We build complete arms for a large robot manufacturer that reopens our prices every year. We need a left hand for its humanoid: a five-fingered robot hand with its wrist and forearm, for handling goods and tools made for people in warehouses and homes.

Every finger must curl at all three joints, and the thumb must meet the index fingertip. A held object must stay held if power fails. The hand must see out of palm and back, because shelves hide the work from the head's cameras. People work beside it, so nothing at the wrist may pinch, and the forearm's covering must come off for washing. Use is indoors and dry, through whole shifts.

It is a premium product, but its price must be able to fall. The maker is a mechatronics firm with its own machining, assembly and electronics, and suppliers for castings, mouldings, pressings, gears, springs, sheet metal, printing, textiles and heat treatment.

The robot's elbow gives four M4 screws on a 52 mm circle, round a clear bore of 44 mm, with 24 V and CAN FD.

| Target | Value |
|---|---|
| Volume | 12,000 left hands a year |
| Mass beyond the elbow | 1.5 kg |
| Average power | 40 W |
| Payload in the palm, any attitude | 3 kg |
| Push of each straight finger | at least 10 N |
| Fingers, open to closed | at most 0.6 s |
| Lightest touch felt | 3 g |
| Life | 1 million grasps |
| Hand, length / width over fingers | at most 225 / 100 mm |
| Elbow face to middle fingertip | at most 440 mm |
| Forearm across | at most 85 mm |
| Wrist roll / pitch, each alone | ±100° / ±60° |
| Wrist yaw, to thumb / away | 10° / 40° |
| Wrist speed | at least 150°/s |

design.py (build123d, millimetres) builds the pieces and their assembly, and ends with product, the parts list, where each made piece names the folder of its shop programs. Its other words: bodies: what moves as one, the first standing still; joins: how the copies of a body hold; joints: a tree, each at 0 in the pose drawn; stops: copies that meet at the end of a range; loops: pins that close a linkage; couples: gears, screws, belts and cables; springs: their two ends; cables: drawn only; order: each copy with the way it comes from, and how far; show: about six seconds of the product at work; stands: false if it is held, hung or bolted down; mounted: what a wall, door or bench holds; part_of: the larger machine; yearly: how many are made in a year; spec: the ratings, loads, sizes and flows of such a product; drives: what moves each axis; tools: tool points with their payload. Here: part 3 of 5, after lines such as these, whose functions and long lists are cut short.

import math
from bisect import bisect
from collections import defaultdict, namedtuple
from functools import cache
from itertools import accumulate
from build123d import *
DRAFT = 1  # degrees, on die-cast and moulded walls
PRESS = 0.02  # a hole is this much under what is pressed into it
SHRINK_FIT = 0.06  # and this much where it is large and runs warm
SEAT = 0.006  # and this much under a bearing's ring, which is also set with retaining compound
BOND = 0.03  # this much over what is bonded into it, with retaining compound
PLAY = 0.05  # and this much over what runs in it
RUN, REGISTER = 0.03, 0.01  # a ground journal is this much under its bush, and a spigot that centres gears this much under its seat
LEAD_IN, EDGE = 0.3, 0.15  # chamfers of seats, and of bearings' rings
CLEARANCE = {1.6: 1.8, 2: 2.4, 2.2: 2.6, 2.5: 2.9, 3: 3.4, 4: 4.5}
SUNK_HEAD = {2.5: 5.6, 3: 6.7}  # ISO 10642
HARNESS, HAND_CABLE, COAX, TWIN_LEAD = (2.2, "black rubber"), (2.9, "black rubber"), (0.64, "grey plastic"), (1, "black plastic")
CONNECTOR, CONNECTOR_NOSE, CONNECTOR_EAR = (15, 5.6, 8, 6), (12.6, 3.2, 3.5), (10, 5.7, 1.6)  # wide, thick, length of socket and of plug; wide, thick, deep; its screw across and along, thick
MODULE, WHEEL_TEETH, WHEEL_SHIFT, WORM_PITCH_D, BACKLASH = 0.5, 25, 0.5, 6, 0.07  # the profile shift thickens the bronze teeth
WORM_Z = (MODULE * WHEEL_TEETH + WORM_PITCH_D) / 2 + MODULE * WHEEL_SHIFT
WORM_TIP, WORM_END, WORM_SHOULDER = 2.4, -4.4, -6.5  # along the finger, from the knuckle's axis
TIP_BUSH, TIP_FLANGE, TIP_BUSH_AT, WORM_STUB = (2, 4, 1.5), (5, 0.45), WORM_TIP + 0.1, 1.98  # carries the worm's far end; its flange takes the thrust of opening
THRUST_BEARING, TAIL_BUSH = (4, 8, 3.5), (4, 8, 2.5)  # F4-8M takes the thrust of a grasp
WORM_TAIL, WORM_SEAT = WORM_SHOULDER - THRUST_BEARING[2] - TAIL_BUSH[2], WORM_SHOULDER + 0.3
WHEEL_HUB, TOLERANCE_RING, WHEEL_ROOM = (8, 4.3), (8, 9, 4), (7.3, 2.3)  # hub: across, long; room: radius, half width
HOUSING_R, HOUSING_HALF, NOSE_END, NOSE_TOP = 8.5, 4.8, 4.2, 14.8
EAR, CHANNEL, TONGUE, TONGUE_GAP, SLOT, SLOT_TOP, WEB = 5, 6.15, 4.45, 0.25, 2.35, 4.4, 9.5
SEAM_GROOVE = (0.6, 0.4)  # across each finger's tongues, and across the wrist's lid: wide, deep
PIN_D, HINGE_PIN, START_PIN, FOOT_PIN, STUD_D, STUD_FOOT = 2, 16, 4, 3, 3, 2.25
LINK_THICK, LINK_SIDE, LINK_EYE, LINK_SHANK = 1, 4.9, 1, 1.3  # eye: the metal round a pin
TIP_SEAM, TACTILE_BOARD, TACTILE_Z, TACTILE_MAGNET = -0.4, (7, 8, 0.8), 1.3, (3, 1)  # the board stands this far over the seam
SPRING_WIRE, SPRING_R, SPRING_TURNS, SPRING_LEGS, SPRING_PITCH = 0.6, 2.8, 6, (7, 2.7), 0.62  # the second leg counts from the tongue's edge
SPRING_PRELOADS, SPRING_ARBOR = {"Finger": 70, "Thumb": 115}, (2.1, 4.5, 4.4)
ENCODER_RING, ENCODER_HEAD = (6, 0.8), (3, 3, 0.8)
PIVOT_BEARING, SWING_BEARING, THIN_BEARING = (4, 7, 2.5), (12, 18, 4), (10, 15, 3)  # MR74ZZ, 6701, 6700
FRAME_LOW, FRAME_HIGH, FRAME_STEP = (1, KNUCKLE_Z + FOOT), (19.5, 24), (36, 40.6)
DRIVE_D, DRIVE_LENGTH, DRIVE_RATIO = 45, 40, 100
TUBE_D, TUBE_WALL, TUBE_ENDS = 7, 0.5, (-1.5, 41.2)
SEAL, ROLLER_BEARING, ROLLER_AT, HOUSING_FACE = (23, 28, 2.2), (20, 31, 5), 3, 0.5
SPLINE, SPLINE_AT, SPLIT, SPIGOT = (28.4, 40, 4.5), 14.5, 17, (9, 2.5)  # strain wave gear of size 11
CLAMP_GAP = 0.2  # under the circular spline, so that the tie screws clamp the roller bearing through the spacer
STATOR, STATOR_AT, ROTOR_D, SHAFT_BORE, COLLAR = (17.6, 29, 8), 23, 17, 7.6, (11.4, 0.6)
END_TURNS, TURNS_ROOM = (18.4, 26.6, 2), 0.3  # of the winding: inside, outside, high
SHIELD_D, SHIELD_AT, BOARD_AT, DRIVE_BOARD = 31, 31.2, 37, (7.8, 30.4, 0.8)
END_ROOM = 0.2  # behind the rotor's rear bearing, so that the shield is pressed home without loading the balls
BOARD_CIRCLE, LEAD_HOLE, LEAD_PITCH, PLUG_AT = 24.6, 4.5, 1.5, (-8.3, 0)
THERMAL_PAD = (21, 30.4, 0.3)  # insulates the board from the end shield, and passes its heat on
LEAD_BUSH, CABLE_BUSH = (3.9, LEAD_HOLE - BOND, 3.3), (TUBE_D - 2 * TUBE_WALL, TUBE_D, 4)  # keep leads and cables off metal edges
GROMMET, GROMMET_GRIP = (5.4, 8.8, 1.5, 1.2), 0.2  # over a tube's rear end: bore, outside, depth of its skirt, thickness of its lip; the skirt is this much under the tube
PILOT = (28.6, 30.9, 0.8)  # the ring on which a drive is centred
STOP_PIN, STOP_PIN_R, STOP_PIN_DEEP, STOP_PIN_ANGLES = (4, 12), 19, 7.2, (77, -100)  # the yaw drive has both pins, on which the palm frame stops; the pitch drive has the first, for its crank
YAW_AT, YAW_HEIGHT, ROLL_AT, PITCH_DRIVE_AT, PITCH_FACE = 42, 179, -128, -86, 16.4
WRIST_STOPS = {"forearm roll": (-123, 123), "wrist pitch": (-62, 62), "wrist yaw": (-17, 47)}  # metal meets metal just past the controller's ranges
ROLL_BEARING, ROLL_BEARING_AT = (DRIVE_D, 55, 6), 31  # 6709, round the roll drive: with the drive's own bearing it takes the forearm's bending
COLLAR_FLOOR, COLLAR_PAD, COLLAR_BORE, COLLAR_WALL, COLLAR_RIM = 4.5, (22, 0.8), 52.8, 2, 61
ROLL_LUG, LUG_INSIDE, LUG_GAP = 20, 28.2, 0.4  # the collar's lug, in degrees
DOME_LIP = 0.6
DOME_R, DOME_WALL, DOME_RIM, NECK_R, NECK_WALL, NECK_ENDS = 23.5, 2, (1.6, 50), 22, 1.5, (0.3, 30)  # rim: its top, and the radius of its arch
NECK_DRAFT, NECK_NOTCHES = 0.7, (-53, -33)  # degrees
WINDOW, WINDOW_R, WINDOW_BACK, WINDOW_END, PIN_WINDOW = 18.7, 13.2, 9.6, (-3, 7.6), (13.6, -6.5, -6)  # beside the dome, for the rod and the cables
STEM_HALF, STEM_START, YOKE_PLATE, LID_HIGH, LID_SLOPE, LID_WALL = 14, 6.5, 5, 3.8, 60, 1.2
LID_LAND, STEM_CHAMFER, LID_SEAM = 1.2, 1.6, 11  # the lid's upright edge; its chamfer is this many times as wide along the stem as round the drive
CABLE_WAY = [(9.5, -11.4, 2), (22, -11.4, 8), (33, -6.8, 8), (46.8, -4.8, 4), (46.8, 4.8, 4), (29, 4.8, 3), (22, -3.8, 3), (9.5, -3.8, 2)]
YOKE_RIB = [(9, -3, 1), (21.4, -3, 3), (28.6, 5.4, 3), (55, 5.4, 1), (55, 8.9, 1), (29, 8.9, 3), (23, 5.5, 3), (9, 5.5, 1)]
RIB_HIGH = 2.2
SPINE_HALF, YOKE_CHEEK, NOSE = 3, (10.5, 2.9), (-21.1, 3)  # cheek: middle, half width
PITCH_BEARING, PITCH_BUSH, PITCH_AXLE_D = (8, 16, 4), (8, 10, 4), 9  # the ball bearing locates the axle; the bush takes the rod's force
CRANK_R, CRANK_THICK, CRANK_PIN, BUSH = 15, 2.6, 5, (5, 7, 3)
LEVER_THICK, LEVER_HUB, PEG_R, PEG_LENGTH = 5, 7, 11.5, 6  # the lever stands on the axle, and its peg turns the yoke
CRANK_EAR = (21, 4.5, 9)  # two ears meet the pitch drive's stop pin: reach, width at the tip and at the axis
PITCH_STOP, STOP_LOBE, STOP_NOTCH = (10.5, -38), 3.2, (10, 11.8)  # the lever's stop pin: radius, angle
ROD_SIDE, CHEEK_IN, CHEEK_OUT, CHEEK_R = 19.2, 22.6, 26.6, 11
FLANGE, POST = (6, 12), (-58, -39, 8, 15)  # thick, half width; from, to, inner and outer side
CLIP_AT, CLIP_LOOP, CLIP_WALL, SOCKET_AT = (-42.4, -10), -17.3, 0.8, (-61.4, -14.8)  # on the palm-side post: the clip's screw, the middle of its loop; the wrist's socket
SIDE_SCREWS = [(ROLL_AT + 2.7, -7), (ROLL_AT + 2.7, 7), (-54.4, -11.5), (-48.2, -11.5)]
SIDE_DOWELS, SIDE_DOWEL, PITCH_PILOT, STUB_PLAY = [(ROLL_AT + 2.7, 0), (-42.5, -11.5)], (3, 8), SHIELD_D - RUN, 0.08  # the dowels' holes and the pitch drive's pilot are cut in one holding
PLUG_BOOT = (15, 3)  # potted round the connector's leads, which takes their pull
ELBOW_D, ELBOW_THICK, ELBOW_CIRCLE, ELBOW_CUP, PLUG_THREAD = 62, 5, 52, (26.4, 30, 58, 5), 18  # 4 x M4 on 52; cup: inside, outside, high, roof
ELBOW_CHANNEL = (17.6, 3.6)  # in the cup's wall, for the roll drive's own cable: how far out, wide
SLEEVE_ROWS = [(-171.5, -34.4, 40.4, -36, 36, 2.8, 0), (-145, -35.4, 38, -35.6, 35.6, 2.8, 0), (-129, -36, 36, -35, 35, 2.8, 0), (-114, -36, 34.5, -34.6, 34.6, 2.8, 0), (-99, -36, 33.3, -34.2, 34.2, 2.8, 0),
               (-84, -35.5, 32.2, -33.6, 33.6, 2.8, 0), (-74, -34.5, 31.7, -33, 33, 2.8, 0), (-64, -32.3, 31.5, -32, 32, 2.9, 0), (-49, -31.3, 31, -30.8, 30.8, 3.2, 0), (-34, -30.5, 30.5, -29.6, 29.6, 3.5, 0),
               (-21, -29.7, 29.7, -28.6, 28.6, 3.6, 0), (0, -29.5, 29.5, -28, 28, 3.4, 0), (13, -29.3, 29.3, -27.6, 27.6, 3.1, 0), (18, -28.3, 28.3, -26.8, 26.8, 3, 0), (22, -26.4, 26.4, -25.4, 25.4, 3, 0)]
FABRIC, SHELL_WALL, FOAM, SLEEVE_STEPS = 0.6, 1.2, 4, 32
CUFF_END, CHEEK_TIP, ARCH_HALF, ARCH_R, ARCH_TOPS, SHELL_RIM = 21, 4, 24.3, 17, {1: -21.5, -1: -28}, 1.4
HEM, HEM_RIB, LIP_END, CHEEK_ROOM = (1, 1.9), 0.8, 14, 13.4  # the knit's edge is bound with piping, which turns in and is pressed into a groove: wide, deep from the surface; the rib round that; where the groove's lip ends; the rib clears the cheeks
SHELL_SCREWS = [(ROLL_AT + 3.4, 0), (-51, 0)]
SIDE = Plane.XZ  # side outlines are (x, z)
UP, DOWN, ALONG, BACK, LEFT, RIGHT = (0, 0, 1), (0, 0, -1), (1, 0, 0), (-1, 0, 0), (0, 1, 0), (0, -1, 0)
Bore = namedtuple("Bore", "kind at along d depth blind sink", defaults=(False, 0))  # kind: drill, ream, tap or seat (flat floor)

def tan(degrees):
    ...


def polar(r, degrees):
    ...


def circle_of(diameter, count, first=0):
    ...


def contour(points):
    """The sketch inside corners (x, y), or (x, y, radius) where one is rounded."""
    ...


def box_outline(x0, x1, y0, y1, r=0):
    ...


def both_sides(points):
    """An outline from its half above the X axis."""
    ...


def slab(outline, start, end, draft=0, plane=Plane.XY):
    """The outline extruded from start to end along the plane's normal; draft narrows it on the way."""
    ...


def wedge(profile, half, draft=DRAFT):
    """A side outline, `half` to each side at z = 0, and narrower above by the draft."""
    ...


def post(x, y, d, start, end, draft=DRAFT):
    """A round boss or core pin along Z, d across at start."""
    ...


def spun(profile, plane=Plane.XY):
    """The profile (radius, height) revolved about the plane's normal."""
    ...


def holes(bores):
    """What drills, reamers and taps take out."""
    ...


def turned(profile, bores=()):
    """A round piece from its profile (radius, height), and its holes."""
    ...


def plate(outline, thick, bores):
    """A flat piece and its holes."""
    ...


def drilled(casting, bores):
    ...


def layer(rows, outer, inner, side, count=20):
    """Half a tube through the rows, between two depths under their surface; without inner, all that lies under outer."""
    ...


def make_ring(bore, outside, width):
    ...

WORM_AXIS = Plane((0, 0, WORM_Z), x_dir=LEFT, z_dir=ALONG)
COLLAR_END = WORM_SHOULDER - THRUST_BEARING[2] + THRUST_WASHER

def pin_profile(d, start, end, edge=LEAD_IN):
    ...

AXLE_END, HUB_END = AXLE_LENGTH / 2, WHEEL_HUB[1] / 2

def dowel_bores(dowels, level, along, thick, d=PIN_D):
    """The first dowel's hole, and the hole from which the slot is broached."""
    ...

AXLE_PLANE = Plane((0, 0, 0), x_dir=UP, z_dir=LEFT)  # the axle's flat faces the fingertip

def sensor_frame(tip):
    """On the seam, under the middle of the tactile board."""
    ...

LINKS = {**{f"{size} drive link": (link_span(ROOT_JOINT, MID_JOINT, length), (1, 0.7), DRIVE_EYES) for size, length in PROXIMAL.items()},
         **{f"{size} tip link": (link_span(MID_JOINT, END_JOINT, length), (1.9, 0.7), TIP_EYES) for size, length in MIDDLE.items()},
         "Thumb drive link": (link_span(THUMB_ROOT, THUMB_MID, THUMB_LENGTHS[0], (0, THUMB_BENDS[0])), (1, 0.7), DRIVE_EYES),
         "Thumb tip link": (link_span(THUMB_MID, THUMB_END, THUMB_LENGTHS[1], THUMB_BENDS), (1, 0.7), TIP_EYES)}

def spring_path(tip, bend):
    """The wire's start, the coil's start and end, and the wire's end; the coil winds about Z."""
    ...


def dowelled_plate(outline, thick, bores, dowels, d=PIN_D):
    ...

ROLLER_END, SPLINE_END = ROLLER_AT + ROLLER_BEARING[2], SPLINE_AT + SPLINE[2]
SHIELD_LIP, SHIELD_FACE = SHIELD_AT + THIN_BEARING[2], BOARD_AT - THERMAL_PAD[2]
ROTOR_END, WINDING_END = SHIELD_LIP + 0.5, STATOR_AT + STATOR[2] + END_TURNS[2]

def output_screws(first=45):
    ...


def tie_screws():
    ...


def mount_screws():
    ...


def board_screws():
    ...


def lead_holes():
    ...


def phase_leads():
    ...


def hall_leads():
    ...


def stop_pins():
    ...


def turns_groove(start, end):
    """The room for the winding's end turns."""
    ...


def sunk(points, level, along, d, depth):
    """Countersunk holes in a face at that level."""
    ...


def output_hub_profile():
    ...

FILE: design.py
OUTPUT_HUB_BORES = [Bore("tap", (*p, 0), UP, 3, ROLLER_END + 1.2) for p in output_screws() + output_screws(0)]


@cache
def make_output_hub():
    return turned(output_hub_profile(), OUTPUT_HUB_BORES)


@cache
def make_cable_tube():
    return make_ring(TUBE_D - 2 * TUBE_WALL, TUBE_D, TUBE_ENDS[1] - TUBE_ENDS[0])


@cache
def make_roll_cable_tube():
    """It reaches through the collar's floor, and centres the forearm frame too."""
    return make_ring(TUBE_D - 2 * TUBE_WALL, TUBE_D, TUBE_ENDS[1] - TUBE_ENDS[0] + COLLAR_FLOOR)


def output_housing_profile():
    r, seal, seat, spline, end, c = (DRIVE_D - BOND) / 2, SEAL[1] / 2, (ROLLER_BEARING[1] - SEAT) / 2, (SPLINE[1] + REGISTER) / 2, SPLIT - 0.1, LEAD_IN
    floor = SPLINE_AT - CLAMP_GAP
    return [(seal + c, HOUSING_FACE), (r - 2 * c, HOUSING_FACE), (r, HOUSING_FACE + 2 * c), (r, end - c), (r - c, end), (spline + c, end), (spline, end - c), (spline, floor), (seat + c, floor), (seat, floor - c),
            (seat, ROLLER_AT), (seal, ROLLER_AT), (seal, HOUSING_FACE + c)]


OUTPUT_HOUSING_BORES = [*sunk(tie_screws(), HOUSING_FACE, UP, 2.5, SPLINE_AT + 1), *(Bore("ream", (*p, HOUSING_FACE), UP, STOP_PIN[0] - PRESS, STOP_PIN_DEEP + 0.8, True, STOP_PIN[0] + 0.4) for p in stop_pins())]


@cache
def make_output_housing():
    return turned(output_housing_profile(), OUTPUT_HOUSING_BORES)


def spacer_profile():
    inner, outer, long, c = SPLINE[0] / 2 + 0.2, (ROLLER_BEARING[1] - PLAY) / 2, SPLINE_AT - ROLLER_END, 0.2
    return [(inner, 0), (outer - c, 0), (outer, c), (outer, long - c), (outer - c, long), (inner, long)]


@cache
def make_bearing_spacer():
    return turned(spacer_profile())


def motor_housing_profile():
    r, spline, seat, stator, shield, start, c = (DRIVE_D - BOND) / 2, (SPLINE[1] + REGISTER) / 2, (THIN_BEARING[1] - SEAT) / 2, (STATOR[1] - SHRINK_FIT) / 2, SHIELD_D / 2, SPLIT + 0.1, LEAD_IN
    free, lip, wall = SPLINE[0] / 2 + 0.6, seat - 0.8, STATOR_AT - THIN_BEARING[2]
    return [(spline + c, start), (r - c, start), (r, start + c), (r, DRIVE_LENGTH - c), (r - c, DRIVE_LENGTH), (shield + c, DRIVE_LENGTH), (shield, DRIVE_LENGTH - c), (shield, SHIELD_AT), (stator + c, SHIELD_AT), (stator, SHIELD_AT - c),
            (stator, STATOR_AT), (seat + c, STATOR_AT), (seat, STATOR_AT - c), (seat, wall), (lip, wall), (lip, SPLINE_END + 0.3), (free, SPLINE_END + 0.3), (free, SPLINE_END), (spline, SPLINE_END), (spline, start + c)]


MOTOR_HOUSING_BORES = [*(Bore("tap", (*p, SPLINE_END), UP, 2.5, 7.3, True) for p in tie_screws()), *(Bore("tap", (*p, DRIVE_LENGTH), DOWN, 2.5, 7.8, True) for p in mount_screws())]


@cache
def make_motor_housing():
    with BuildPart() as part:
        add(turned(motor_housing_profile(), MOTOR_HOUSING_BORES))
        add(turns_groove(STATOR_AT - END_TURNS[2] - TURNS_ROOM, STATOR_AT), mode=Mode.SUBTRACT)
    return part.part

def rotor_shaft_profile():
    bore, r, collar, start, c = SHAFT_BORE / 2, (THIN_BEARING[0] + SEAT) / 2, COLLAR[0] / 2, SPLINE_AT + 0.5, LEAD_IN
    return [(bore, start), (r - c, start), (r, start + c), (r, STATOR_AT), (collar, STATOR_AT), (collar, STATOR_AT + COLLAR[1]), (r, STATOR_AT + COLLAR[1]), (r, ROTOR_END - c), (r - c, ROTOR_END), (bore, ROTOR_END)]


@cache
def make_rotor_shaft():
    return turned(rotor_shaft_profile())


def end_shield_profile():
    """Its seat closes as the shield is pressed home, so the bearing's ring slides in and is bonded."""
    r, seat, rim, floor, c = (SHIELD_D + SHRINK_FIT) / 2, (THIN_BEARING[1] + BOND) / 2, BOARD_CIRCLE / 2 - 1.8, SHIELD_LIP + END_ROOM, LEAD_IN
    return [(seat + c, SHIELD_AT), (r - c, SHIELD_AT), (r, SHIELD_AT + c), (r, SHIELD_FACE), (rim, SHIELD_FACE), (rim, SHIELD_LIP + 0.6), (seat - 0.8, SHIELD_LIP + 0.6), (seat - 0.8, floor), (seat, floor), (seat, SHIELD_AT + c)]


END_SHIELD_BORES = [*(Bore("tap", (*p, SHIELD_FACE), DOWN, 2, 4.6) for p in board_screws()), *(Bore("drill", (*p, SHIELD_FACE), DOWN, LEAD_HOLE, 6) for p in lead_holes())]


@cache
def make_end_shield():
    with BuildPart() as part:
        add(turned(end_shield_profile(), END_SHIELD_BORES))
        add(turns_groove(SHIELD_AT, WINDING_END + TURNS_ROOM), mode=Mode.SUBTRACT)
    return part.part


def thermal_pad_holes():
    return [*((p, 2.2) for p in board_screws()), *((p, 1) for p in phase_leads()), *((p, 0.8) for p in hall_leads())]


@cache
def make_thermal_pad():
    return drilled(make_ring(*THERMAL_PAD), [Bore("drill", (*p, 1), DOWN, size, 2) for p, size in thermal_pad_holes()])


@cache
def make_drive_board():
    bore, outside, thick = DRIVE_BOARD
    return drilled(make_ring(bore, outside, thick), [Bore("drill", (*p, thick), DOWN, 2.2, 2) for p in board_screws()])


@cache
def make_shaft_seal():
    r, outside, width = SEAL[0] / 2, SEAL[1] / 2, SEAL[2]
    return turned([(r + 0.5, 0), (outside + 0.1, 0), (outside + 0.1, width), (outside - 0.8, width), (outside - 0.8, 0.8), (r + 0.9, 0.8), (r + 0.7, width - 0.2), (r + 0.2, width - 0.2), (r - 0.15, width - 0.7)])


@cache
def make_circular_spline():
    inner, outer, long = SPLINE[0] / 2, SPLINE[1] / 2, SPLINE[2]
    return turned([(inner, 0), (outer - LEAD_IN, 0), (outer, LEAD_IN), (outer, long - LEAD_IN), (outer - LEAD_IN, long), (inner, long)], [Bore("drill", (*p, long), DOWN, CLEARANCE[2.5], long + 1) for p in tie_screws()])


@cache
def make_flexspline():
    bore, boss, cup, long = SPIGOT[0] / 2, SEAL[0] / 2 + 0.3, SPLINE[0] / 2 - 0.1, SPLINE_END - ROLLER_END
    return turned([(bore + LEAD_IN, 0), (boss, 0), (boss, 1.4), (cup, 1.4, 0.8), (cup, long), (cup - 0.3, long), (cup - 0.3, 1.7, 0.5), (boss, 1.7), (boss - 0.6, SPIGOT[1]), (bore, SPIGOT[1]), (bore, LEAD_IN)],
                  [Bore("drill", (*p, SPIGOT[1]), DOWN, CLEARANCE[3], SPIGOT[1] + 1) for p in output_screws(0)])


@cache
def make_wave_generator():
    return make_ring(THIN_BEARING[0] - PRESS, SPLINE[0] - 1, SPLINE[2] - 0.5)


@cache
def make_stator():
    """The stack with its end turns; the Hall sensors lie in its slots."""
    inner, outer, long, (near, far, high) = STATOR[0] / 2, STATOR[1] / 2, STATOR[2], END_TURNS
    half = [(inner, 0), (near / 2, 0), (near / 2, -high, 0.6), (far / 2, -high, 0.3), (far / 2, 0), (outer - LEAD_IN, 0), (outer, LEAD_IN)]
    return turned([*half, *((r, long - z, *corner) for r, z, *corner in half[::-1])])


@cache
def make_rotor():
    bore, r, hub, long = (THIN_BEARING[0] - PRESS) / 2, ROTOR_D / 2, COLLAR[0] / 2, SHIELD_AT - STATOR_AT - COLLAR[1]
    return turned([(bore + EDGE, 0), (r, 0), (r, long - 0.5), (hub, long - 0.5), (hub, long), (bore, long), (bore, EDGE)])


@cache
def make_cable_bush():
    inner, outer, long = CABLE_BUSH[0] / 2, CABLE_BUSH[1] / 2, CABLE_BUSH[2]
    return turned([(inner, -long), (outer, -long), (outer, 0), (inner, 0, 0.45)])


@cache
def make_tube_grommet():
    (bore, outside, skirt, lip), grip = GROMMET, (TUBE_D - GROMMET_GRIP) / 2
    return turned([(grip, -skirt), (outside / 2, -skirt), (outside / 2, lip, 0.6), (bore / 2, lip, 0.8), (bore / 2, 0), (grip, 0)])


def connector_nose(play):
    """A corner is cut off, as the key."""
    x, y = CONNECTOR_NOSE[0] / 2 + play, CONNECTOR_NOSE[1] / 2 + play
    return contour([(-x, -y, 0.5), (x, -y, 0.5), (x, y - 1.2), (x - 1.2, y), (-x, y, 0.5)])


@cache
def make_socket(ear=False):
    (wide, thick, long, _), (across, along, lug) = CONNECTOR, CONNECTOR_EAR
    with BuildPart() as part:
        with BuildSketch():
            RectangleRounded(wide, thick, 0.6)
        extrude(amount=long)
        if ear:
            with BuildSketch(SIDE.offset(thick / 2)):
                with Locations((1.5 - across, along)):
                    SlotCenterToCenter(3, 4.6)
                with Locations((-across, along)):
                    Circle(CLEARANCE[2] / 2, mode=Mode.SUBTRACT)
            extrude(amount=-lug)
        extrude(Pos(0, 0, long) * connector_nose(PLAY), CONNECTOR_NOSE[2] + 0.1, dir=DOWN, mode=Mode.SUBTRACT)
    return part.part


@cache
def make_plug():
    """As it sits in its socket, with the thumb piece of its latch."""
    wide, thick, start, long = CONNECTOR
    with BuildPart() as part:
        with BuildSketch(Plane.XY.offset(start)):
            RectangleRounded(wide, thick, 0.6)
        extrude(amount=long)
        extrude(Pos(0, 0, start) * connector_nose(0), CONNECTOR_NOSE[2], dir=DOWN)
        with Locations((0, thick / 2, start + long / 2)):
            Box(4, 1.6, long - 1)
    return part.part


def pilot_ring(x, level, outside=PILOT[1]):
    """The ring that enters a drive's rear bore."""
    return Pos(x, 0, level) * make_ring(PILOT[0], outside, PILOT[2])


# ---------------------------------------------------------------- wrist
YOKE_FACE = FRAME_HIGH[0] - DRIVE_LENGTH
YOKE_BACK = YOKE_FACE - YOKE_PLATE
YOKE_PARTING = [(-40, -NOSE[1]), (-7.7, -NOSE[1]), (-4.7, -16.2, 3.5), (4.2, -16.2), (STEM_START, YOKE_BACK), (80, YOKE_BACK)]


def keyhole(inset, level, start):
    """The outline of the yaw drive and of the stem that carries it."""
    r, half = DRIVE_D / 2 - inset, STEM_HALF - STEM_CHAMFER * inset
    at = lambda x, side: Vector(x, side * half, level)
    waist = YAW_AT - math.sqrt(r * r - half * half)
    edges = [Edge.make_line(at(start, -1), at(waist, -1)), Edge.make_three_point_arc(at(waist, -1), (YAW_AT + r, 0, level), at(waist, 1)), Edge.make_line(at(waist, 1), at(start, 1)), Edge.make_line(at(start, 1), at(start, -1))]
    face = Face(Wire(edges))
    return face.fillet_2d(6 + inset, [v for v in face.vertices() if v.X > start + 1]).outer_wire()


def keyhole_body(*rings):
    """Through the rings (inset, level, start)."""
    return Solid.make_loft([keyhole(*ring) for ring in rings], ruled=True)


def yoke_mounts():
    return [(YAW_AT + x, y) for x, y in mount_screws()]


@cache
def yoke_casting():
    r, near = 7.5, YAW_AT - DRIVE_D / 2 - 0.5
    cheek = [(-r - 0.2, -30), (-r - 0.2, -NOSE[1]), (-r, r, r - 0.3), (6.5, r, 5), (near - 0.2, -15, 3), (near, YOKE_FACE - 1), (near, -30)]
    with BuildPart() as part:
        add(keyhole_body((0, YOKE_BACK, STEM_START - 1), (YOKE_PLATE * tan(DRAFT), YOKE_FACE, STEM_START - 1)))
        add([wedge(cheek, SPINE_HALF), Pos(0, YOKE_CHEEK[0], 0) * wedge(cheek, YOKE_CHEEK[1])])
        add(wedge([(NOSE[0], -NOSE[1] - 1), (NOSE[0], NOSE[1], 0.5), (0, NOSE[1]), (0, -NOSE[1] - 1)], SPINE_HALF))
        add(Pos(0, 5, 0) * wedge([(5.6, -30), (5.6, -16), (6, -1, 1), (8.6, -1, 1), (9.1, -30)], 5))
        add(slab([*YOKE_PARTING, (80, 30), (-40, 30)], -40, 40, plane=SIDE), mode=Mode.INTERSECT)
        add([pilot_ring(YAW_AT, YOKE_FACE), slab(YOKE_RIB, YOKE_BACK, YOKE_BACK - RIB_HIGH, 3 * DRAFT)])
        add(slab(CABLE_WAY, YOKE_FACE + PILOT[2], YOKE_BACK, DRAFT), mode=Mode.SUBTRACT)
    return part.part


YOKE_BORES = [Bore("ream", (0, STEM_HALF, 0), RIGHT, PITCH_AXLE_D - PRESS, STEM_HALF + SPINE_HALF + 2), Bore("ream", (0, STEM_HALF, -PEG_R), RIGHT, CRANK_PIN + BOND, 8),
              Bore("tap", (NOSE[0], 0, 0), ALONG, 2.5, 8.6, True), *sunk(yoke_mounts(), YOKE_BACK, UP, 2.5, YOKE_PLATE + 2)]


@cache
def make_wrist_yoke():
    return drilled(yoke_casting(), YOKE_BORES)


def lid_room():
    rim, deep = 1.4, LID_HIGH - LID_WALL
    top = LID_WALL / math.cos(math.radians(LID_SLOPE)) + (deep - LID_LAND) * tan(LID_SLOPE)
    return keyhole_body((rim, 0, STEM_START + LID_WALL), (rim + 0.05, deep - (top - rim) / tan(LID_SLOPE), STEM_START + LID_WALL + 0.1), (top, deep, STEM_START + LID_WALL + 0.5))


def lid_seam():
    """A groove across the stem."""
    wide, deep = SEAM_GROOVE
    flat = STEM_HALF - STEM_CHAMFER * (LID_HIGH - LID_LAND) * tan(LID_SLOPE)
    edge = [(flat, LID_HIGH - deep), (STEM_HALF, LID_LAND - deep), (STEM_HALF + 1, LID_LAND - deep), (STEM_HALF + 1, LID_HIGH + 1)]
    return slab([*edge, *((-y, z) for y, z in edge[::-1])], LID_SEAM, LID_SEAM + wide, plane=Plane.YZ)


@cache
def make_wrist_lid():
    with BuildPart() as part:
        add(keyhole_body((0, 0, STEM_START), (LID_LAND * tan(2 * DRAFT), LID_LAND, STEM_START + 0.05), ((LID_HIGH - LID_LAND) * tan(LID_SLOPE), LID_HIGH, STEM_START + 0.5)))
        fillet(part.faces().sort_by(Axis.Z)[-1].edges(), 0.8)
        add([lid_room(), lid_seam()], mode=Mode.SUBTRACT)
    return part.part


def dome_room(end=9):
    """Z toward the hand, X toward the little finger, Y toward the back."""
    r, seat = DOME_R - DOME_WALL, NECK_R + PLAY
    boss = math.sqrt(r * r - NOSE[0] ** 2)
    edges = [Edge.make_line((0, NOSE[0]), (boss, NOSE[0])), Edge.make_three_point_arc((boss, NOSE[0]), polar(r, -45), (r, 0)), *Wire.make_polygon([(r, 0), (r + 0.03, NECK_ENDS[0]), (seat, NECK_ENDS[0]), (seat + 0.05, end), (0, end), (0, NOSE[0])], False).edges()]
    return Solid.revolve(SIDE * Face(Wire(edges)), 360, Axis.Z)


def dome_window(side):
    """At each side, for the axle, the eye of the rod and the cables; at one it is wider, for the rod's pin."""
    plane, (across, below, top), r, ear = Plane.YZ, PIN_WINDOW, WINDOW_R, WINDOW_END[0]
    beside_ear = slab([(-40, -40), (40, -40), (40, ear), (WINDOW_BACK, ear), (WINDOW_BACK, 20), (-40, 20)], side * 50, side * 10, DRAFT / 2, plane)
    flat, hole = slab(box_outline(-45, 45, -45, 25), side * WINDOW, side * 45, plane=plane), slab([(-r, 25), (-r, -r, r), (r, -r, r), (r, 25)], side * 12, side * 20, plane=plane)
    room = flat.fuse(hole) & beside_ear
    return room.fuse(slab(box_outline(-40, below, top, 19), 20, across, DRAFT, plane)) if side > 0 else room


def under_rim():
    return Solid.make_cylinder(DOME_RIM[1], 80, Plane((0, -40, sum(DOME_RIM)), z_dir=LEFT))


@cache
def dome_casting():
    with BuildPart() as part:
        Sphere(DOME_R, arc_size2=0, align=None)
        add(post(0, 0, 2 * DOME_R, 0, 8))
        add(under_rim(), mode=Mode.SUBTRACT)
        fillet([edge for edge in part.edges() if (edge @ 0.5).Z > 1 and edge.geom_type != GeomType.LINE], DOME_LIP)
        for room in (dome_room(), dome_window(1), dome_window(-1)):
            add(room, mode=Mode.SUBTRACT)
    return part.part


DOME_SCREW = 0.2 - DOME_R
DOME_BORES = sunk([(0, 0)], DOME_SCREW, UP, 2.5, 4)


@cache
def make_wrist_dome():
    return drilled(dome_casting(), DOME_BORES)


def neck_rooms():
    """The bore, the slot for the yoke's stem and the notches: all are formed from the dome's side."""
    start, end = NECK_ENDS[0] - 1, NECK_ENDS[1] + 1
    notches = [[(side * x, y) for x, y in (polar(17, angle), polar(40, angle), (40, WINDOW_BACK), (17, WINDOW_BACK))] for side, angle in zip((1, -1), NECK_NOTCHES)]
    return [post(0, 0, 2 * (NECK_R - NECK_WALL), start, end, NECK_DRAFT), slab(box_outline(-STEM_HALF - 0.8, STEM_HALF + 0.8, -30, 0), start, end, NECK_DRAFT), *(slab(notch, start, WINDOW_END[1], DRAFT) for notch in notches),
            slab(box_outline(13, 40, -2, STOP_NOTCH[0] + 0.3), start, STOP_NOTCH[1] + 0.4, DRAFT)]


@cache
def make_wrist_neck():
    with BuildPart() as part:
        add(post(0, 0, 2 * NECK_R, *NECK_ENDS, NECK_DRAFT))
        add(Solid.make_cylinder(DRIVE_D / 2 + 0.02, 60, Plane((0, -30, YAW_AT), z_dir=LEFT)), mode=Mode.SUBTRACT)
        for room in neck_rooms():
            add(room, mode=Mode.SUBTRACT)
    return part.part


PITCH_JOURNALS = (PITCH_BEARING[0] + SEAT, PITCH_BUSH[0] - PLAY)


def pitch_axle_profile():
    r = PITCH_AXLE_D / 2
    half = lambda d, shoulder: [(0, CHEEK_OUT), (d / 2 - LEAD_IN, CHEEK_OUT), (d / 2, CHEEK_OUT - LEAD_IN), (d / 2, shoulder), (r - 0.1, shoulder), (r, shoulder - 0.5)]
    return [*((x, -z) for x, z in half(PITCH_JOURNALS[0], CHEEK_IN)), *half(PITCH_JOURNALS[1], CHEEK_IN - 0.3)[::-1]]


@cache
def make_pitch_axle():
    return turned(pitch_axle_profile())


ROD_PIN, LEVER_AT, CRANK_END = CRANK_PIN - PLAY, ROD_SIDE - 0.2 - LEVER_THICK, ROD_SIDE + BUSH[2] - PITCH_FACE
CRANK_PILOT, CRANK_CORE = (TUBE_D + PLAY, 0.3 - TUBE_ENDS[0]), 4  # across, deep; the stub is hollow
LEVER_PINS = [((0, CRANK_R), ROD_PIN, 1, ROD_SIDE + BUSH[2] - LEVER_AT), ((0, PEG_R), CRANK_PIN, -PEG_LENGTH, 1)]  # where, across, from, to
LEVER_STOP = (polar(*PITCH_STOP), CRANK_PIN, 1, CHEEK_OUT - 0.8 - LEVER_AT)
CRANK_PINS = [((0, CRANK_R), ROD_PIN, 1, CRANK_END), ((0, 0), PITCH_BUSH[0] - STUB_PLAY, 1, CHEEK_OUT - PITCH_FACE)]  # the second runs in the side plate, so that the rod pulls between two bearings


def pins(sizes, stock):
    return [Pos(*at) * spun(pin_profile(size + 2 * stock, start, end, LEAD_IN + stock)) for at, size, start, end in sizes]


@cache
def make_pitch_lever(stock=0):
    r, eye, (reach, angle) = LEVER_HUB, CRANK_PIN - 0.5, PITCH_STOP
    with BuildPart() as part:
        with BuildSketch():
            add(contour([(-r, -r, r), (r, -r, r), (r, 3, 10), (eye - 0.5, CRANK_R + eye, eye), (0.5 - eye, CRANK_R + eye, eye), (-r, 3, 10)]))
            add(contour(both_sides([(0, r - 1), (reach + STOP_LOBE, STOP_LOBE - 0.4, STOP_LOBE)])), rotation=angle)
        extrude(amount=LEVER_THICK)
        add([*pins(LEVER_PINS, stock), *pins([LEVER_STOP], 0)])
        add(post(0, 0, PITCH_AXLE_D - PRESS - 2 * stock, -1, LEVER_THICK + 1, 0), mode=Mode.SUBTRACT)
    return part.part


def crank_ear(hub, way):
    """Along X, with its flank against a stop pin on that axis, and rounded into the hub."""
    (reach, tip, root), flank = CRANK_EAR, STOP_PIN[0] / 2
    return contour([(0, 0), (hub, 0), (hub, way * flank, flank), (reach, way * flank, 1), (reach, way * (flank + tip), 2), (0, way * (flank + root))])


@cache
def make_pitch_crank(stock=0):
    r = SEAL[0] / 2
    with BuildPart() as part:
        with BuildSketch():
            add(contour([(-r, -r, r), (r, -r, r), (r, 5, 10), (4, CRANK_R + 4.5, 4.5), (-4, CRANK_R + 4.5, 4.5), (-r, 5, 10)]))
            for turn, way in zip(WRIST_STOPS["wrist pitch"], (1, -1)):
                add(crank_ear(r, way), rotation=-STOP_PIN_ANGLES[0] - turn)
        extrude(amount=CRANK_THICK)
        add(holes(sunk(output_screws(), CRANK_THICK, DOWN, 3, CRANK_THICK + 1)), mode=Mode.SUBTRACT)
        add(pins(CRANK_PINS, stock))
        add([post(0, 0, CRANK_PILOT[0] - 2 * stock, -1, CRANK_PILOT[1], 0), post(0, 0, CRANK_CORE, 0, CHEEK_OUT, DRAFT)], mode=Mode.SUBTRACT)
    return part.part


ROD_LENGTH, ROD_EYE = -PITCH_DRIVE_AT, 5.2
ROD_END = [(-ROD_EYE, ROD_EYE, ROD_EYE), (-ROD_EYE, -ROD_EYE, ROD_EYE), (4, -ROD_EYE, 4.5), (8.5, 0.1, 4), (20, 0.1, 20), (34, -1.6, 40)]  # hollowed for the crank's stub and for the axle
ROD_OUTLINE = [*ROD_END, *((ROD_LENGTH - x, y, r) for x, y, r in ROD_END[::-1])]
ROD_BORES = [Bore("ream", (x, 0, BUSH[2]), DOWN, BUSH[1], BUSH[2] + 1, sink=BUSH[1] + 0.4) for x in (0, ROD_LENGTH)]


@cache
def make_pitch_rod():
    return plate(ROD_OUTLINE, BUSH[2], ROD_BORES)


# ---------------------------------------------------------------- forearm; its frame has Y toward the palm and Z toward the little finger
FRAME_FACE = PITCH_FACE - DRIVE_LENGTH
FRAME_CABLE_WAY = box_outline(PITCH_DRIVE_AT - 29, PITCH_DRIVE_AT + 4.8, -5, 5, 4)


def side_outline(start, wide, waist):
    """A side plate: `wide` at the pitch drive, and round at the pitch axis."""
    return both_sides([(start, FLANGE[1], 0.5), (PITCH_DRIVE_AT - 18, wide, 12), (PITCH_DRIVE_AT + 18, wide, 12), (POST[1] + 2, waist, 8), (-24, CHEEK_R, 30), (CHEEK_R, CHEEK_R, CHEEK_R)])


def flank(half, level):
    """Where a drafted wall, `half` from the middle at the frame's face, stands at that level."""
    return half - (level - FRAME_FACE) * tan(DRAFT)


def forearm_openings():
    return [slab(FRAME_CABLE_WAY, FRAME_FACE + PILOT[2], -CHEEK_OUT - 1, DRAFT), post(0, 0, PITCH_BEARING[1] - 0.5, 1 - CHEEK_IN, -CHEEK_OUT - 1)]


@cache
def forearm_frame_casting(stock=0):
    start, end, inner, outer = POST
    with BuildPart() as part:
        add(slab(side_outline(ROLL_AT - 1.5, 18, outer + 0.4), FRAME_FACE, -CHEEK_OUT, DRAFT))
        add(slab(side_outline(ROLL_AT - 1.5, 18, outer + 0.4), FRAME_FACE, -CHEEK_IN, DRAFT) & slab(box_outline(start, 20, -30, 30), FRAME_FACE, 0))
        add(slab(box_outline(ROLL_AT - 1.5, ROLL_AT + FLANGE[0], -FLANGE[1], FLANGE[1], 0.5), FRAME_FACE, CHEEK_IN, DRAFT))
        add([slab(box_outline(start, end, side * inner, side * outer, 2), FRAME_FACE, top, DRAFT) for side, top in ((-1, CHEEK_IN), (1, 5))])
        add(pilot_ring(PITCH_DRIVE_AT, FRAME_FACE, PITCH_PILOT + 0.6 * stock))
        add(forearm_openings(), mode=Mode.SUBTRACT)
        if not stock:
            split(bisect_by=Plane.YZ.offset(ROLL_AT))
    return part.part


FLANGE_SEAT = ROLL_AT + flank(FLANGE[0], 0) - 0.1
SHELL_SEATS = [flank(FLANGE[1], 0), flank(POST[3], 0)]
CLIP_SEAT, CLIP_CABLES = flank(POST[3], CLIP_AT[1]) + 2 * CLIP_WALL, flank(POST[3], FRAME_FACE) + CLIP_WALL + HAND_CABLE[0] / 2
SOCKET_SCREW = SOCKET_AT[0] + CONNECTOR_EAR[1], SOCKET_AT[1] + CONNECTOR_EAR[0]
DOWEL_BORES = [Bore("ream", (*p, CHEEK_IN), DOWN, SIDE_DOWEL[0] - PRESS, SIDE_DOWEL[1] - 2.6, True) for p in SIDE_DOWELS]
FOREARM_BORES = [Bore("ream", (0, 0, -CHEEK_IN), DOWN, PITCH_BEARING[1] - SEAT, PITCH_BEARING[2] + 1), *sunk([(PITCH_DRIVE_AT + x, y) for x, y in mount_screws()], -CHEEK_OUT, UP, 2.5, 5),
                 Bore("ream", (ROLL_AT, 0, 0), ALONG, TUBE_D + PLAY, FLANGE[0] + 1), *(Bore("drill", (FLANGE_SEAT, *p), BACK, CLEARANCE[3], FLANGE[0] + 1, sink=SUNK_HEAD[3]) for p in output_screws()),
                 *(Bore("tap", (*p, CHEEK_IN), DOWN, 2.5, 6.8, True) for p in SIDE_SCREWS), *(Bore("tap", (x, flank(POST[3], z), z), RIGHT, 2, 7.4) for x, z in (CLIP_AT, SOCKET_SCREW)),
                 *(Bore("tap", (x, side * y, z), (0, -side, 0), 2, 5.2 if x < POST[0] else 7.4, x < POST[0]) for (x, z), y in zip(SHELL_SCREWS, SHELL_SEATS) for side in (1, -1))]


@cache
def make_forearm_frame():
    return drilled(forearm_frame_casting(), [*FOREARM_BORES, *DOWEL_BORES])


@cache
def make_cable_clip():
    """As it lies on the forearm frame."""
    (x, screw), d, wall = CLIP_AT, HAND_CABLE[0], CLIP_WALL
    with BuildPart() as part:
        with BuildSketch(Plane.YZ.offset(x)):
            add(contour([(flank(POST[3], CLIP_LOOP) + 0.02, CLIP_LOOP), (CLIP_SEAT, CLIP_LOOP), (CLIP_SEAT, screw + 2.6), (flank(POST[3], screw + 2.6) + 0.02, screw + 2.6)]))
            with Locations((CLIP_CABLES, CLIP_LOOP)):
                SlotCenterToCenter(d, d + 2 * wall, rotation=90)
                SlotCenterToCenter(d, d + 0.1, rotation=90, mode=Mode.SUBTRACT)
        extrude(amount=2.5, both=True)
        add(holes([Bore("drill", (x, CLIP_SEAT, screw), RIGHT, CLEARANCE[2], 3)]), mode=Mode.SUBTRACT)
    return part.part


def stop_shoulders():
    """The side plate's end: cut back for the lever's stop pin, which meets a shoulder each way."""
    (reach, angle), inner = PITCH_STOP, PITCH_STOP[0] - CRANK_PIN / 2 - 0.3
    low, high = (lambda r, turn=turn, way=way: tuple((Rot(0, 0, angle + turn) * Pos(r, way * CRANK_PIN / 2)).position)[:2] for turn, way in zip(WRIST_STOPS["wrist pitch"], (-1, 1)))
    third = WRIST_STOPS["wrist pitch"][1] / 3
    corners = [(*polar(inner / math.cos(math.radians(third)), angle + turn), inner) for turn in (-2 * third, 0, 2 * third)]
    return [(-12, -CHEEK_R), low(reach + 1.1), low(inner), *corners, high(inner), (*high(reach + 1.8), 0.5), (6.6, CHEEK_R - 0.4, 2), (0, CHEEK_R, 20)]


SIDE_EDGE = side_outline(ROLL_AT - 0.5, FLANGE[1] + 1, POST[3] + 0.2)[:5]
SIDE_PLATE = [*SIDE_EDGE, *stop_shoulders()[::-1], *((x, -y, r) for x, y, r in SIDE_EDGE[::-1])]
SIDE_PLATE_BORES = [*(Bore("ream", (x, 0, PITCH_BUSH[2]), DOWN, PITCH_BUSH[1], PITCH_BUSH[2] + 1, sink=PITCH_BUSH[1] + 0.6) for x in (0, PITCH_DRIVE_AT)), *sunk(SIDE_SCREWS, PITCH_BUSH[2], DOWN, 2.5, PITCH_BUSH[2] + 1),
                    *dowel_bores(SIDE_DOWELS, 0, UP, PITCH_BUSH[2], SIDE_DOWEL[0])]


@cache
def make_side_plate():
    return dowelled_plate(SIDE_PLATE, PITCH_BUSH[2], SIDE_PLATE_BORES, SIDE_DOWELS, SIDE_DOWEL[0])


COLLAR_TOP = ROLL_BEARING_AT + ROLL_BEARING[2] + LEAD_IN
COLLAR_BORES = [Bore("ream", (0, 0, -COLLAR_FLOOR), UP, TUBE_D + BOND, COLLAR_FLOOR + 1, sink=TUBE_D + 0.6), *(Bore("drill", (*p, -COLLAR_FLOOR), UP, CLEARANCE[3], COLLAR_FLOOR + 1) for p in output_screws())]


def roll_lug(middle, spread, outside, start, end):
    """Part of a ring round the roll axis."""
    lean = abs(end - start) * tan(DRAFT)
    return Rot(0, 0, middle - spread / 2) * Solid.revolve(SIDE * contour([(LUG_INSIDE, start), (outside, start), (outside - lean, end), (LUG_INSIDE + lean, end)]), spread, Axis.Z)


@cache
def roll_collar_casting(stock=0):
    """In the roll drive's coordinates. The seat is bored to the shoulder."""
    (pad, proud), bore, rim, seat = COLLAR_PAD, COLLAR_BORE / 2, COLLAR_RIM / 2, (ROLL_BEARING[1] - SEAT) / 2 - stock
    lean, floor, shoulder = ROLL_BEARING_AT * tan(DRAFT), proud - COLLAR_FLOOR, ROLL_BEARING_AT + stock
    mouth = [(seat + 0.1, COLLAR_TOP), (seat, shoulder)] if stock else [(seat + LEAD_IN, COLLAR_TOP), (seat, COLLAR_TOP - LEAD_IN), (seat, shoulder)]
    with BuildPart() as part:
        with BuildSketch(SIDE):
            add(contour([(0, -COLLAR_FLOOR), (pad - proud, -COLLAR_FLOOR), (pad, floor), (bore + COLLAR_WALL - lean, floor, 3), (bore + COLLAR_WALL, ROLL_BEARING_AT - 4), (rim - 0.1, ROLL_BEARING_AT - 1), (rim, COLLAR_TOP - 3), (rim, COLLAR_TOP),
                         *mouth, (bore, shoulder), (bore - lean, -0.6, 1.5), (SEAL[0] / 2 + 1.6, -0.6), (SEAL[0] / 2 + 1 - stock, stock), (0, stock)]))
        revolve(axis=Axis.Z)
        add(roll_lug(180, ROLL_LUG, rim, COLLAR_TOP, DRIVE_LENGTH - LUG_GAP))
    return part.part


@cache
def make_roll_collar():
    return drilled(roll_collar_casting(), COLLAR_BORES)


def elbow_channel(wall, start, end):
    reach, wide = ELBOW_CHANNEL
    return slab(both_sides([(0, wide / 2 + wall), (-reach - wall, wide / 2 + wall, wide / 2 + wall - 0.8)]), start, end, DRAFT)


def elbow_room():
    inside, _, high, roof = ELBOW_CUP
    return post(0, 0, inside + 0.6, -PILOT[2] - 1, high - roof).fuse(elbow_channel(0.4, -PILOT[2] - 1, high - roof))


@cache
def elbow_flange_casting():
    _, outside, high, _ = ELBOW_CUP
    with BuildPart() as part:
        add([post(0, 0, ELBOW_D, 0, ELBOW_THICK), post(0, 0, outside, ELBOW_THICK, high), Pos(0, 0, -PILOT[2]) * make_ring(*PILOT)])
        fillet(part.faces().sort_by(Axis.Z)[-1].edges(), 1.5)
        add(elbow_channel(2, ELBOW_THICK, high - 3))
        add(roll_lug(0, 360 - 2 * WRIST_STOPS["forearm roll"][1] - ROLL_LUG, ELBOW_D / 2, 0, COLLAR_TOP + LUG_GAP - DRIVE_LENGTH))
        add([elbow_room(), *(post(*p, SUNK_HEAD[2.5] + 0.1, ELBOW_THICK + 0.05, ELBOW_THICK - 1.5, 45) for p in mount_screws())], mode=Mode.SUBTRACT)  # the screws' seats are cast, as the cup is in a countersink's way
    return part.part


ELBOW_BORES = [*(Bore("drill", (*p, 0), UP, CLEARANCE[2.5], ELBOW_THICK) for p in mount_screws()), *(Bore("tap", (*p, ELBOW_THICK), DOWN, 4, ELBOW_THICK + 1.5) for p in circle_of(ELBOW_CIRCLE, 4)), Bore("tap", (0, 0, ELBOW_CUP[2]), DOWN, PLUG_THREAD, ELBOW_CUP[3] + 2.2)]


@cache
def make_elbow_flange():
    return drilled(elbow_flange_casting(), ELBOW_BORES)


@cache
def make_elbow_connector():
    """Push-pull panel plug with an M18 x 1 thread: 20 poles, and two coaxial ones for the cameras."""
    r, (boot, long), roof = PLUG_THREAD / 2, PLUG_BOOT, ELBOW_CUP[3]
    with BuildPart() as part:
        with BuildSketch():
            RegularPolygon(11, 6, major_radius=False)
        extrude(amount=3)
        revolve(SIDE * contour([(0, -roof - long), (boot / 2, -roof - long, 1), (boot / 2, -roof), (r, -roof), (r, 11.5), (r - 0.5, 12), (7.4, 12), (7.4, 5), (0, 5)]), Axis.Z)
        with BuildSketch(Plane.XY.offset(5)):
            with Locations(*circle_of(12, 18), *circle_of(6, 2, 90)):
                Circle(0.45)
            with Locations(*circle_of(5, 2)):
                Circle(1.5)
        extrude(amount=5)
    return part.part


def cuff_outline(side, rim):
    """What the arch takes from the cuff, in plan; rim leaves that much more standing."""
    return box_outline(ARCH_TOPS[side] + rim, 60, rim - ARCH_HALF, ARCH_HALF - rim, ARCH_R - rim)


def sleeve_edge(side, more=0):
    """The arch and the round ends of the cheeks, in plan; with that much more left standing."""
    end = CUFF_END + 0.4 + more
    return both_sides([(ARCH_TOPS[side] + more, ARCH_HALF - more, ARCH_R - more), (end, ARCH_HALF - more, CHEEK_TIP + more), (end, 36), (40, 36)])


def hem_strip(side):
    return slab(sleeve_edge(side, -HEM[0]), -50, 50) - slab(sleeve_edge(side), -50, 50)


def hem_groove(side):
    """Past the lip's end it is open, and the hem wraps the tip of each cheek."""
    tips = slab(sleeve_edge(side, -HEM[0]), -50, 50) & slab(box_outline(LIP_END, 60, -50, 50), -50, 50)
    return [hem_strip(side) - layer(SLEEVE_ROWS, HEM[1], None, side, SLEEVE_STEPS) - slab(box_outline(-60, 60, -50, 50), 0, -side * 60), tips]


def hem_rib(side):
    return layer(SLEEVE_ROWS, FABRIC + SHELL_WALL / 2, HEM[1] + HEM_RIB, side, SLEEVE_STEPS) & slab(cuff_outline(side, -HEM[0] - HEM_RIB), -50, 50)


@cache
def sleeve(side):
    with BuildPart() as part:
        add(layer(SLEEVE_ROWS, 0, FABRIC, side, SLEEVE_STEPS))
        add(slab(sleeve_edge(side, -HEM[0]), -50, 50), mode=Mode.SUBTRACT)
    return part.part

@cache
def make_piping(side):
    with BuildPart() as part:
        add(layer(SLEEVE_ROWS, 0, HEM[1], side, SLEEVE_STEPS))
        add(hem_strip(side), mode=Mode.INTERSECT)
    return part.part


def make_back_sleeve():
    return sleeve(1)


def make_palm_sleeve():
    return sleeve(-1)


def shell_wells(side):
    return [well for (x, y), level in zip(SHELL_SCREWS, SHELL_SEATS) for well in (post(x, y, 5, side * 38, side * (level + 1.55)), post(x, y, CLEARANCE[2], side * (level + 2), side * (level - 0.5), 0))]


@cache
def shell(side):
    with BuildPart() as part:
        add(layer(SLEEVE_ROWS, FABRIC, FABRIC + SHELL_WALL, side, SLEEVE_STEPS))
        add(hem_rib(side) - slab(box_outline(-60, 60, -CHEEK_ROOM, CHEEK_ROOM), -50, 50, plane=SIDE))
        for room in (slab(cuff_outline(side, SHELL_RIM), -50, 50), *hem_groove(side)):
            add(room, mode=Mode.SUBTRACT)
        inside = layer(SLEEVE_ROWS, FABRIC + SHELL_WALL / 2, None, side, SLEEVE_STEPS)
        for (x, y), level in zip(SHELL_SCREWS, SHELL_SEATS):
            add(post(x, y, 7.2, side * 38, side * (level + 0.05)) & inside)
        for well in shell_wells(side):
            add(well, mode=Mode.SUBTRACT)
    return part.part


def make_back_shell():
    return shell(1)


def make_palm_shell():
    return shell(-1)


def cuff_foam_outline(side):
    top = ARCH_TOPS[side]
    return both_sides([(top - 10, 16, 4), (top + 7, 16, 1), (top + 2.6, 8.5, 12)])


@cache
def cuff_foam(side):
    """Under the top of the arch, where it could pinch."""
    with BuildPart() as part:
        add(layer(SLEEVE_ROWS, FABRIC + SHELL_WALL, FABRIC + SHELL_WALL + FOAM, side, SLEEVE_STEPS))
        add(slab(cuff_foam_outline(side), -50, 50), mode=Mode.INTERSECT)
        add(hem_rib(side), mode=Mode.SUBTRACT)
    return part.part


def make_back_cuff_foam():
    return cuff_foam(1)


def make_palm_cuff_foam():
    return cuff_foam(-1)


# ---------------------------------------------------------------- where each copy stands, and what it belongs to
places, bodies = defaultdict(list), defaultdict(list)
joins, joints, loops, couples, springs, drives, cables = ([] for _ in range(7))


def put(piece, at, on):
    """Adds a copy to a body, and gives its name."""
    places[piece].append(at)
    bodies[on].append(name := f"{piece}-{len(places[piece])}")
    return name


def seat(at, along, x_dir=None):
    """A place whose Z points along."""
    return Plane(at, z_dir=along, x_dir=x_dir or (ALONG if abs(along[0]) < 0.9 else LEFT)).location


def spot(frame, *point):
    return [round(v, 3) for v in (frame * Pos(*point)).position]


def way(frame, direction):
    return [round(v, 5) for v in (frame * Pos(*direction)).position - frame.position]


def step(frame, direction, travel, *copies):
    return {"put": list(copies), "from": way(frame, direction), "travel": travel}


def hinge(name, on, moves, frame, at, axis, limits=None, **more):
    joints.append({"name": name, "type": "hinge", "on": on, "moves": moves, "at": spot(frame, *at), "axis": way(frame, axis), **({"range": list(limits)} if limits else {}), **more})


def bearing(piece, at, shaft, shaft_body, housing, housing_body, outer="press"):
    """Both rings of a bearing, pressed on a shaft, and pressed or bonded into a housing."""
    rings = put(f"{piece} inner ring", at, shaft_body), put(f"{piece} outer ring", at, housing_body)
    joins.extend([[rings[0], shaft, "press"], [rings[1], housing, outer]])
    return rings


def screws(piece, frame, points, level, along, on):
    """Screws that come from `along`, with the faces under their heads at that level; gives their step of assembly."""
    return step(frame, along, 25, *(put(piece, frame * seat((*p, level), along), on) for p in points))


def run(on, frame, *stations):
    """Part of a cable's way on one body; a station is a point and the direction there."""
    return [[on, spot(frame, *s[:3]), way(frame, Vector(s[3:]).normalized())] for s in stations]


def cable(kind, *runs):
    cables.append({"d": kind[0], "finish": kind[1], "through": [station for part in runs for station in part]})


def encoder(piece, frame, shaft, turning, holder, still, direction=(0, 1), gap=0.1):
    """A magnet ring on a shaft, and its read head beside it."""
    reach = ENCODER_RING[0] / 2 + 0.3 + ENCODER_HEAD[0] / 2
    ring, head = put(f"{piece} ring", frame * Pos(0, 0, gap), turning), put(f"{piece} head", frame * Pos(direction[0] * reach, direction[1] * reach), still)
    joins.extend([[ring, shaft, "glue"], [head, holder, "glue"]])
    return ring, head


def gearmotor(piece, at, on, turning):
    """Case and shaft of a gearmotor. The shaft's flat drives; in a worm it slides freely, so that no thrust reaches the gear."""
    return put(piece, at, on), put(f"{piece} shaft", at, turning)


def digit(name, base, housing, drive, root, knuckles, lengths, bends, names, tip, limits):
    """Worm, wheel, three segments and three links on a housing. drive: the worm's frame; root: the first segment's. Gives the steps of assembly, and the places of the worm and the segments."""
    first, middle, end, links = (f"{name} {part}" for part in ("proximal", "middle", "end", "link"))
    frames = [root]
    for length, bend in zip(lengths, bends):
        frames.append(frames[-1] * Pos(length, 0, 0) * Rot(0, bend, 0))
    owners, shaft, across = (first, middle, end), f"{name} worm", AXLE_PLANE.location
    segments = [put(piece, frame, on) for piece, frame, on in zip(names["segments"], frames, owners)]
    hinge(f"{name} knuckle", base, first, root, (0, 0, 0), LEFT, limits)
    hinge(f"{name} middle joint", first, middle, frames[1], (0, 0, 0), LEFT)
    hinge(f"{name} end joint", middle, end, frames[2], (0, 0, 0), LEFT)
    hinge(shaft, base, shaft, drive, (WORM_SHOULDER - THRUST_BEARING[2], 0, WORM_Z), ALONG)

    off = (Location(drive).inverse() * root).x_axis.direction
    tooth = math.degrees(math.atan2(-off.Z, off.X)) * WHEEL_TEETH  # the worm stands turned to meet the wheel's teeth
    worm_at = drive * WORM_AXIS.location * Rot(0, 0, -tooth)
    worm, wheel, hub, axle = put("Worm", worm_at, shaft), *(put(piece, root * across, first) for piece in (names["wheel"], "Wheel hub", "Wheel axle"))
    ring = put(f"{names['kind']} tolerance ring", root * across * Pos(0, 0, -TOLERANCE_RING[2] / 2), first)
    couples.append({"follows": shaft, "drive": f"{name} knuckle", "ratio": -WHEEL_TEETH, "between": [worm, wheel]})
    joins.extend([[ring, wheel, "press"], [ring, hub, "press"], [axle, hub, "glue"], [axle, segments[0], "press"]])
    on_worm = lambda x: drive * WORM_AXIS.location * Pos(0, 0, x)
    thrust = put("Thrust bearing shaft ring", on_worm(COLLAR_END), shaft), put("Thrust bearing housing ring", on_worm(WORM_TAIL + TAIL_BUSH[2]), base)
    tip_bush, tail_bush = put("Worm bush", on_worm(TIP_BUSH_AT), base), put("Worm tail bush", on_worm(WORM_TAIL), base)
    axle_bushes = [put(piece, root * seat((0, side * (HUB_END + PLAY), 0), (0, side, 0)), base) for piece, side in (("Near axle bush", 1), ("Far axle bush", -1))]
    case = root * Rot(0, -tooth / WHEEL_TEETH, 0)
    cap = put("Grease cap", case * SIDE.location, base)
    joins.extend([[thrust[0], worm, "press"], [cap, housing, "glue"], *([bush, housing, "press"] for bush in (tip_bush, tail_bush, *axle_bushes))])
    steps = [step(drive, BACK, 25, tip_bush), {"group": shaft, "steps": [{"put": [worm]}, step(drive, BACK, 10, *thrust)]}, step(drive, BACK, 30, f"@{shaft}"), step(drive, BACK, 10, tail_bush),
             step(root, LEFT, 8, axle_bushes[0]), step(root, RIGHT, 8, axle_bushes[1]),
             {"group": f"{name} wheel", "steps": [{"put": [wheel]}, step(root, LEFT, 8, ring), step(root, LEFT, 8, hub)]}, step(case, DOWN, 20, f"@{name} wheel"), step(case, DOWN, 10, cap)]

    bars, starts, bushed, holders = [], [], [], [(housing, base), *zip(segments, owners)]
    link_pins = [put("Link pin", frames[k] * seat((x, -HINGE_PIN / 2, z), LEFT), owners[k + 1]) for k, (x, z) in enumerate(LINKS[piece][0][1] for piece in names["links"])]
    joins.extend([pin, held, "press"] for pin, held in zip(link_pins, segments[1:]))
    for count, (k, side) in enumerate(((0, 1), (0, -1), (1, -1)), 1):  # a drive link on each side, and one tip link
        (a, b), on, frame, middle_y = LINKS[names["links"][k]][0], f"{links} {count}", frames[k], side * (LINK_SIDE + LINK_THICK / 2)
        slope = math.degrees(math.atan2(b[1] - a[1], b[0] - a[0]))
        bars.append(put(names["links"][k], frame * Pos(a[0], middle_y + LINK_THICK / 2, a[1]) * SIDE.location * Rot(0, 0, slope), on))
        start, y = (("Link stud", 0), (f"Pin 2 x {START_PIN}", LINK_SIDE + LINK_THICK - START_PIN))[k]
        starts.append(put(start, frame * seat((a[0], side * y, a[1]), (0, side, 0)), holders[k][1]))
        joins.append([starts[-1], holders[k][0], "press"])
        hinge(on, holders[k][1], on, frame, (a[0], middle_y, a[1]), LEFT)
        loops.append({"between": [on, holders[k + 2][1]], "at": spot(frame, b[0], middle_y, b[1]), "axis": way(frame, LEFT)})
    hinges = [put("Hinge pin", frames[k] * seat((0, -HINGE_PIN / 2, 0), LEFT), owners[k]) for k in (1, 2)]
    joins.extend([pin, held, "press"] for pin, held in zip(hinges, segments[1:]))
    for k, length in enumerate(lengths):
        bushes = [put("Hinge bush", frames[k] * seat((length, side * (TONGUE - 0.1), 0), (0, -side, 0)), owners[k]) for side in (1, -1)]
        joins.extend([bush, segments[k], "press"] for bush in bushes)
        bushed.append({"group": owners[k], "steps": [{"put": [segments[k]]}, step(root, LEFT, 5, bushes[0]), step(root, RIGHT, 5, bushes[1])]})
    knuckle_encoder = encoder("Axle encoder", case * seat((0, PLAY - HOUSING_HALF, 0), RIGHT), axle, first, housing, base)
    middle_encoder = encoder("Pin encoder", frames[0] * seat((lengths[0], SLOT, 0), RIGHT), hinges[0], middle, segments[0], first, (1, 0), 0.35)

    coil = frames[1] * seat((lengths[1], 0, 0), LEFT)
    spring, arbor, path = put(f"{names['kind']} spring", coil, middle), put("Spring arbor", coil * Pos(0, 0, -SPRING_ARBOR[2] / 2), middle), spring_path(tip, bends[1])
    springs.append({"copy": spring, "from": [middle, spot(coil, *path[0])], "to": [end, spot(coil, *path[3])]})
    board = put("Tactile board", frames[2] * sensor_frame(tip) * Pos(0, 0, TACTILE_Z + TACTILE_BOARD[2]) * Rot(180, 0, 0), end)
    soft, magnet = put(names["tip"], frames[2], end), put("Tactile magnet", frames[2] * sensor_frame(tip) * Pos(0, 0, -1 - TACTILE_MAGNET[1]), end)
    joins.extend([[board, segments[2], "glue"], [soft, segments[2], "glue"], [magnet, soft, "press"]])
    steps += [*(step(root, side, 6, copy) for side, k in ((LEFT, 0), (RIGHT, 1)) for copy in (starts[k], bars[k])), step(root, RIGHT, 6, *knuckle_encoder),
              bushed[0], step(root, UP, 30, f"@{first}"), step(root, LEFT, 22, axle),
              step(root, RIGHT, 8, starts[2]), step(root, RIGHT, 8, bars[2]), step(root, DOWN, 12, *middle_encoder),
              bushed[1], step(frames[1], UP, 25, f"@{middle}"), step(root, LEFT, 20, hinges[0]), step(root, LEFT, 20, link_pins[0]),
              {"group": f"{name} spring", "steps": [{"put": [spring]}, step(root, LEFT, 6, arbor)]}, step(frames[1], DOWN, 14, f"@{name} spring"),
              step(frames[2], UP, 25, segments[2]), step(root, LEFT, 20, hinges[1]), step(root, LEFT, 20, link_pins[1]), step(frames[2], DOWN, 10, board),
              {"group": f"{name} tip", "steps": [{"put": [soft]}, step(frames[2] * sensor_frame(tip), UP, 6, magnet)]}, step(frames[2], DOWN, 12, f"@{name} tip")]
    for stack, k, x in names["pads"]:
        layers = [put(piece, frames[k] * Pos(x, 0, -knuckles[k].floor), owners[k]) for piece in stack]
        joins.extend([layer, under, "glue"] for layer, under in zip(layers, [segments[k], *layers]))
        steps += [step(frames[k], DOWN, 8, layer) for layer in layers]
    return steps, worm_at, frames


def digit_cable(name, frames, lengths, tip):
    """From the tactile board, under the spring and the hinge pin and over the links' pins, into the first segment."""
    past_pin = math.degrees(math.atan2(tip.joint.ends[1], tip.joint.ends[0]))
    round_spring = [(x, 0, z, z, 0, -x) for x, z in (polar(SPRING_R + SPRING_WIRE, past_pin - turn) for turn in (0, 45))]
    return [*run(f"{name} end", frames[2] * sensor_frame(tip), (1 - TACTILE_BOARD[0] / 2, 0, TACTILE_Z - 0.45, *BACK)), *run(f"{name} end", frames[2], *round_spring),
            *run(f"{name} middle", frames[1], (lengths[1] / 2, 0, 1.4, *BACK), (3.8, -0.6, -0.9, -1, 0, -0.3)), *run(f"{name} proximal", frames[0], (lengths[0] - 6, -0.8, -1, -1, 0, 0.5))]
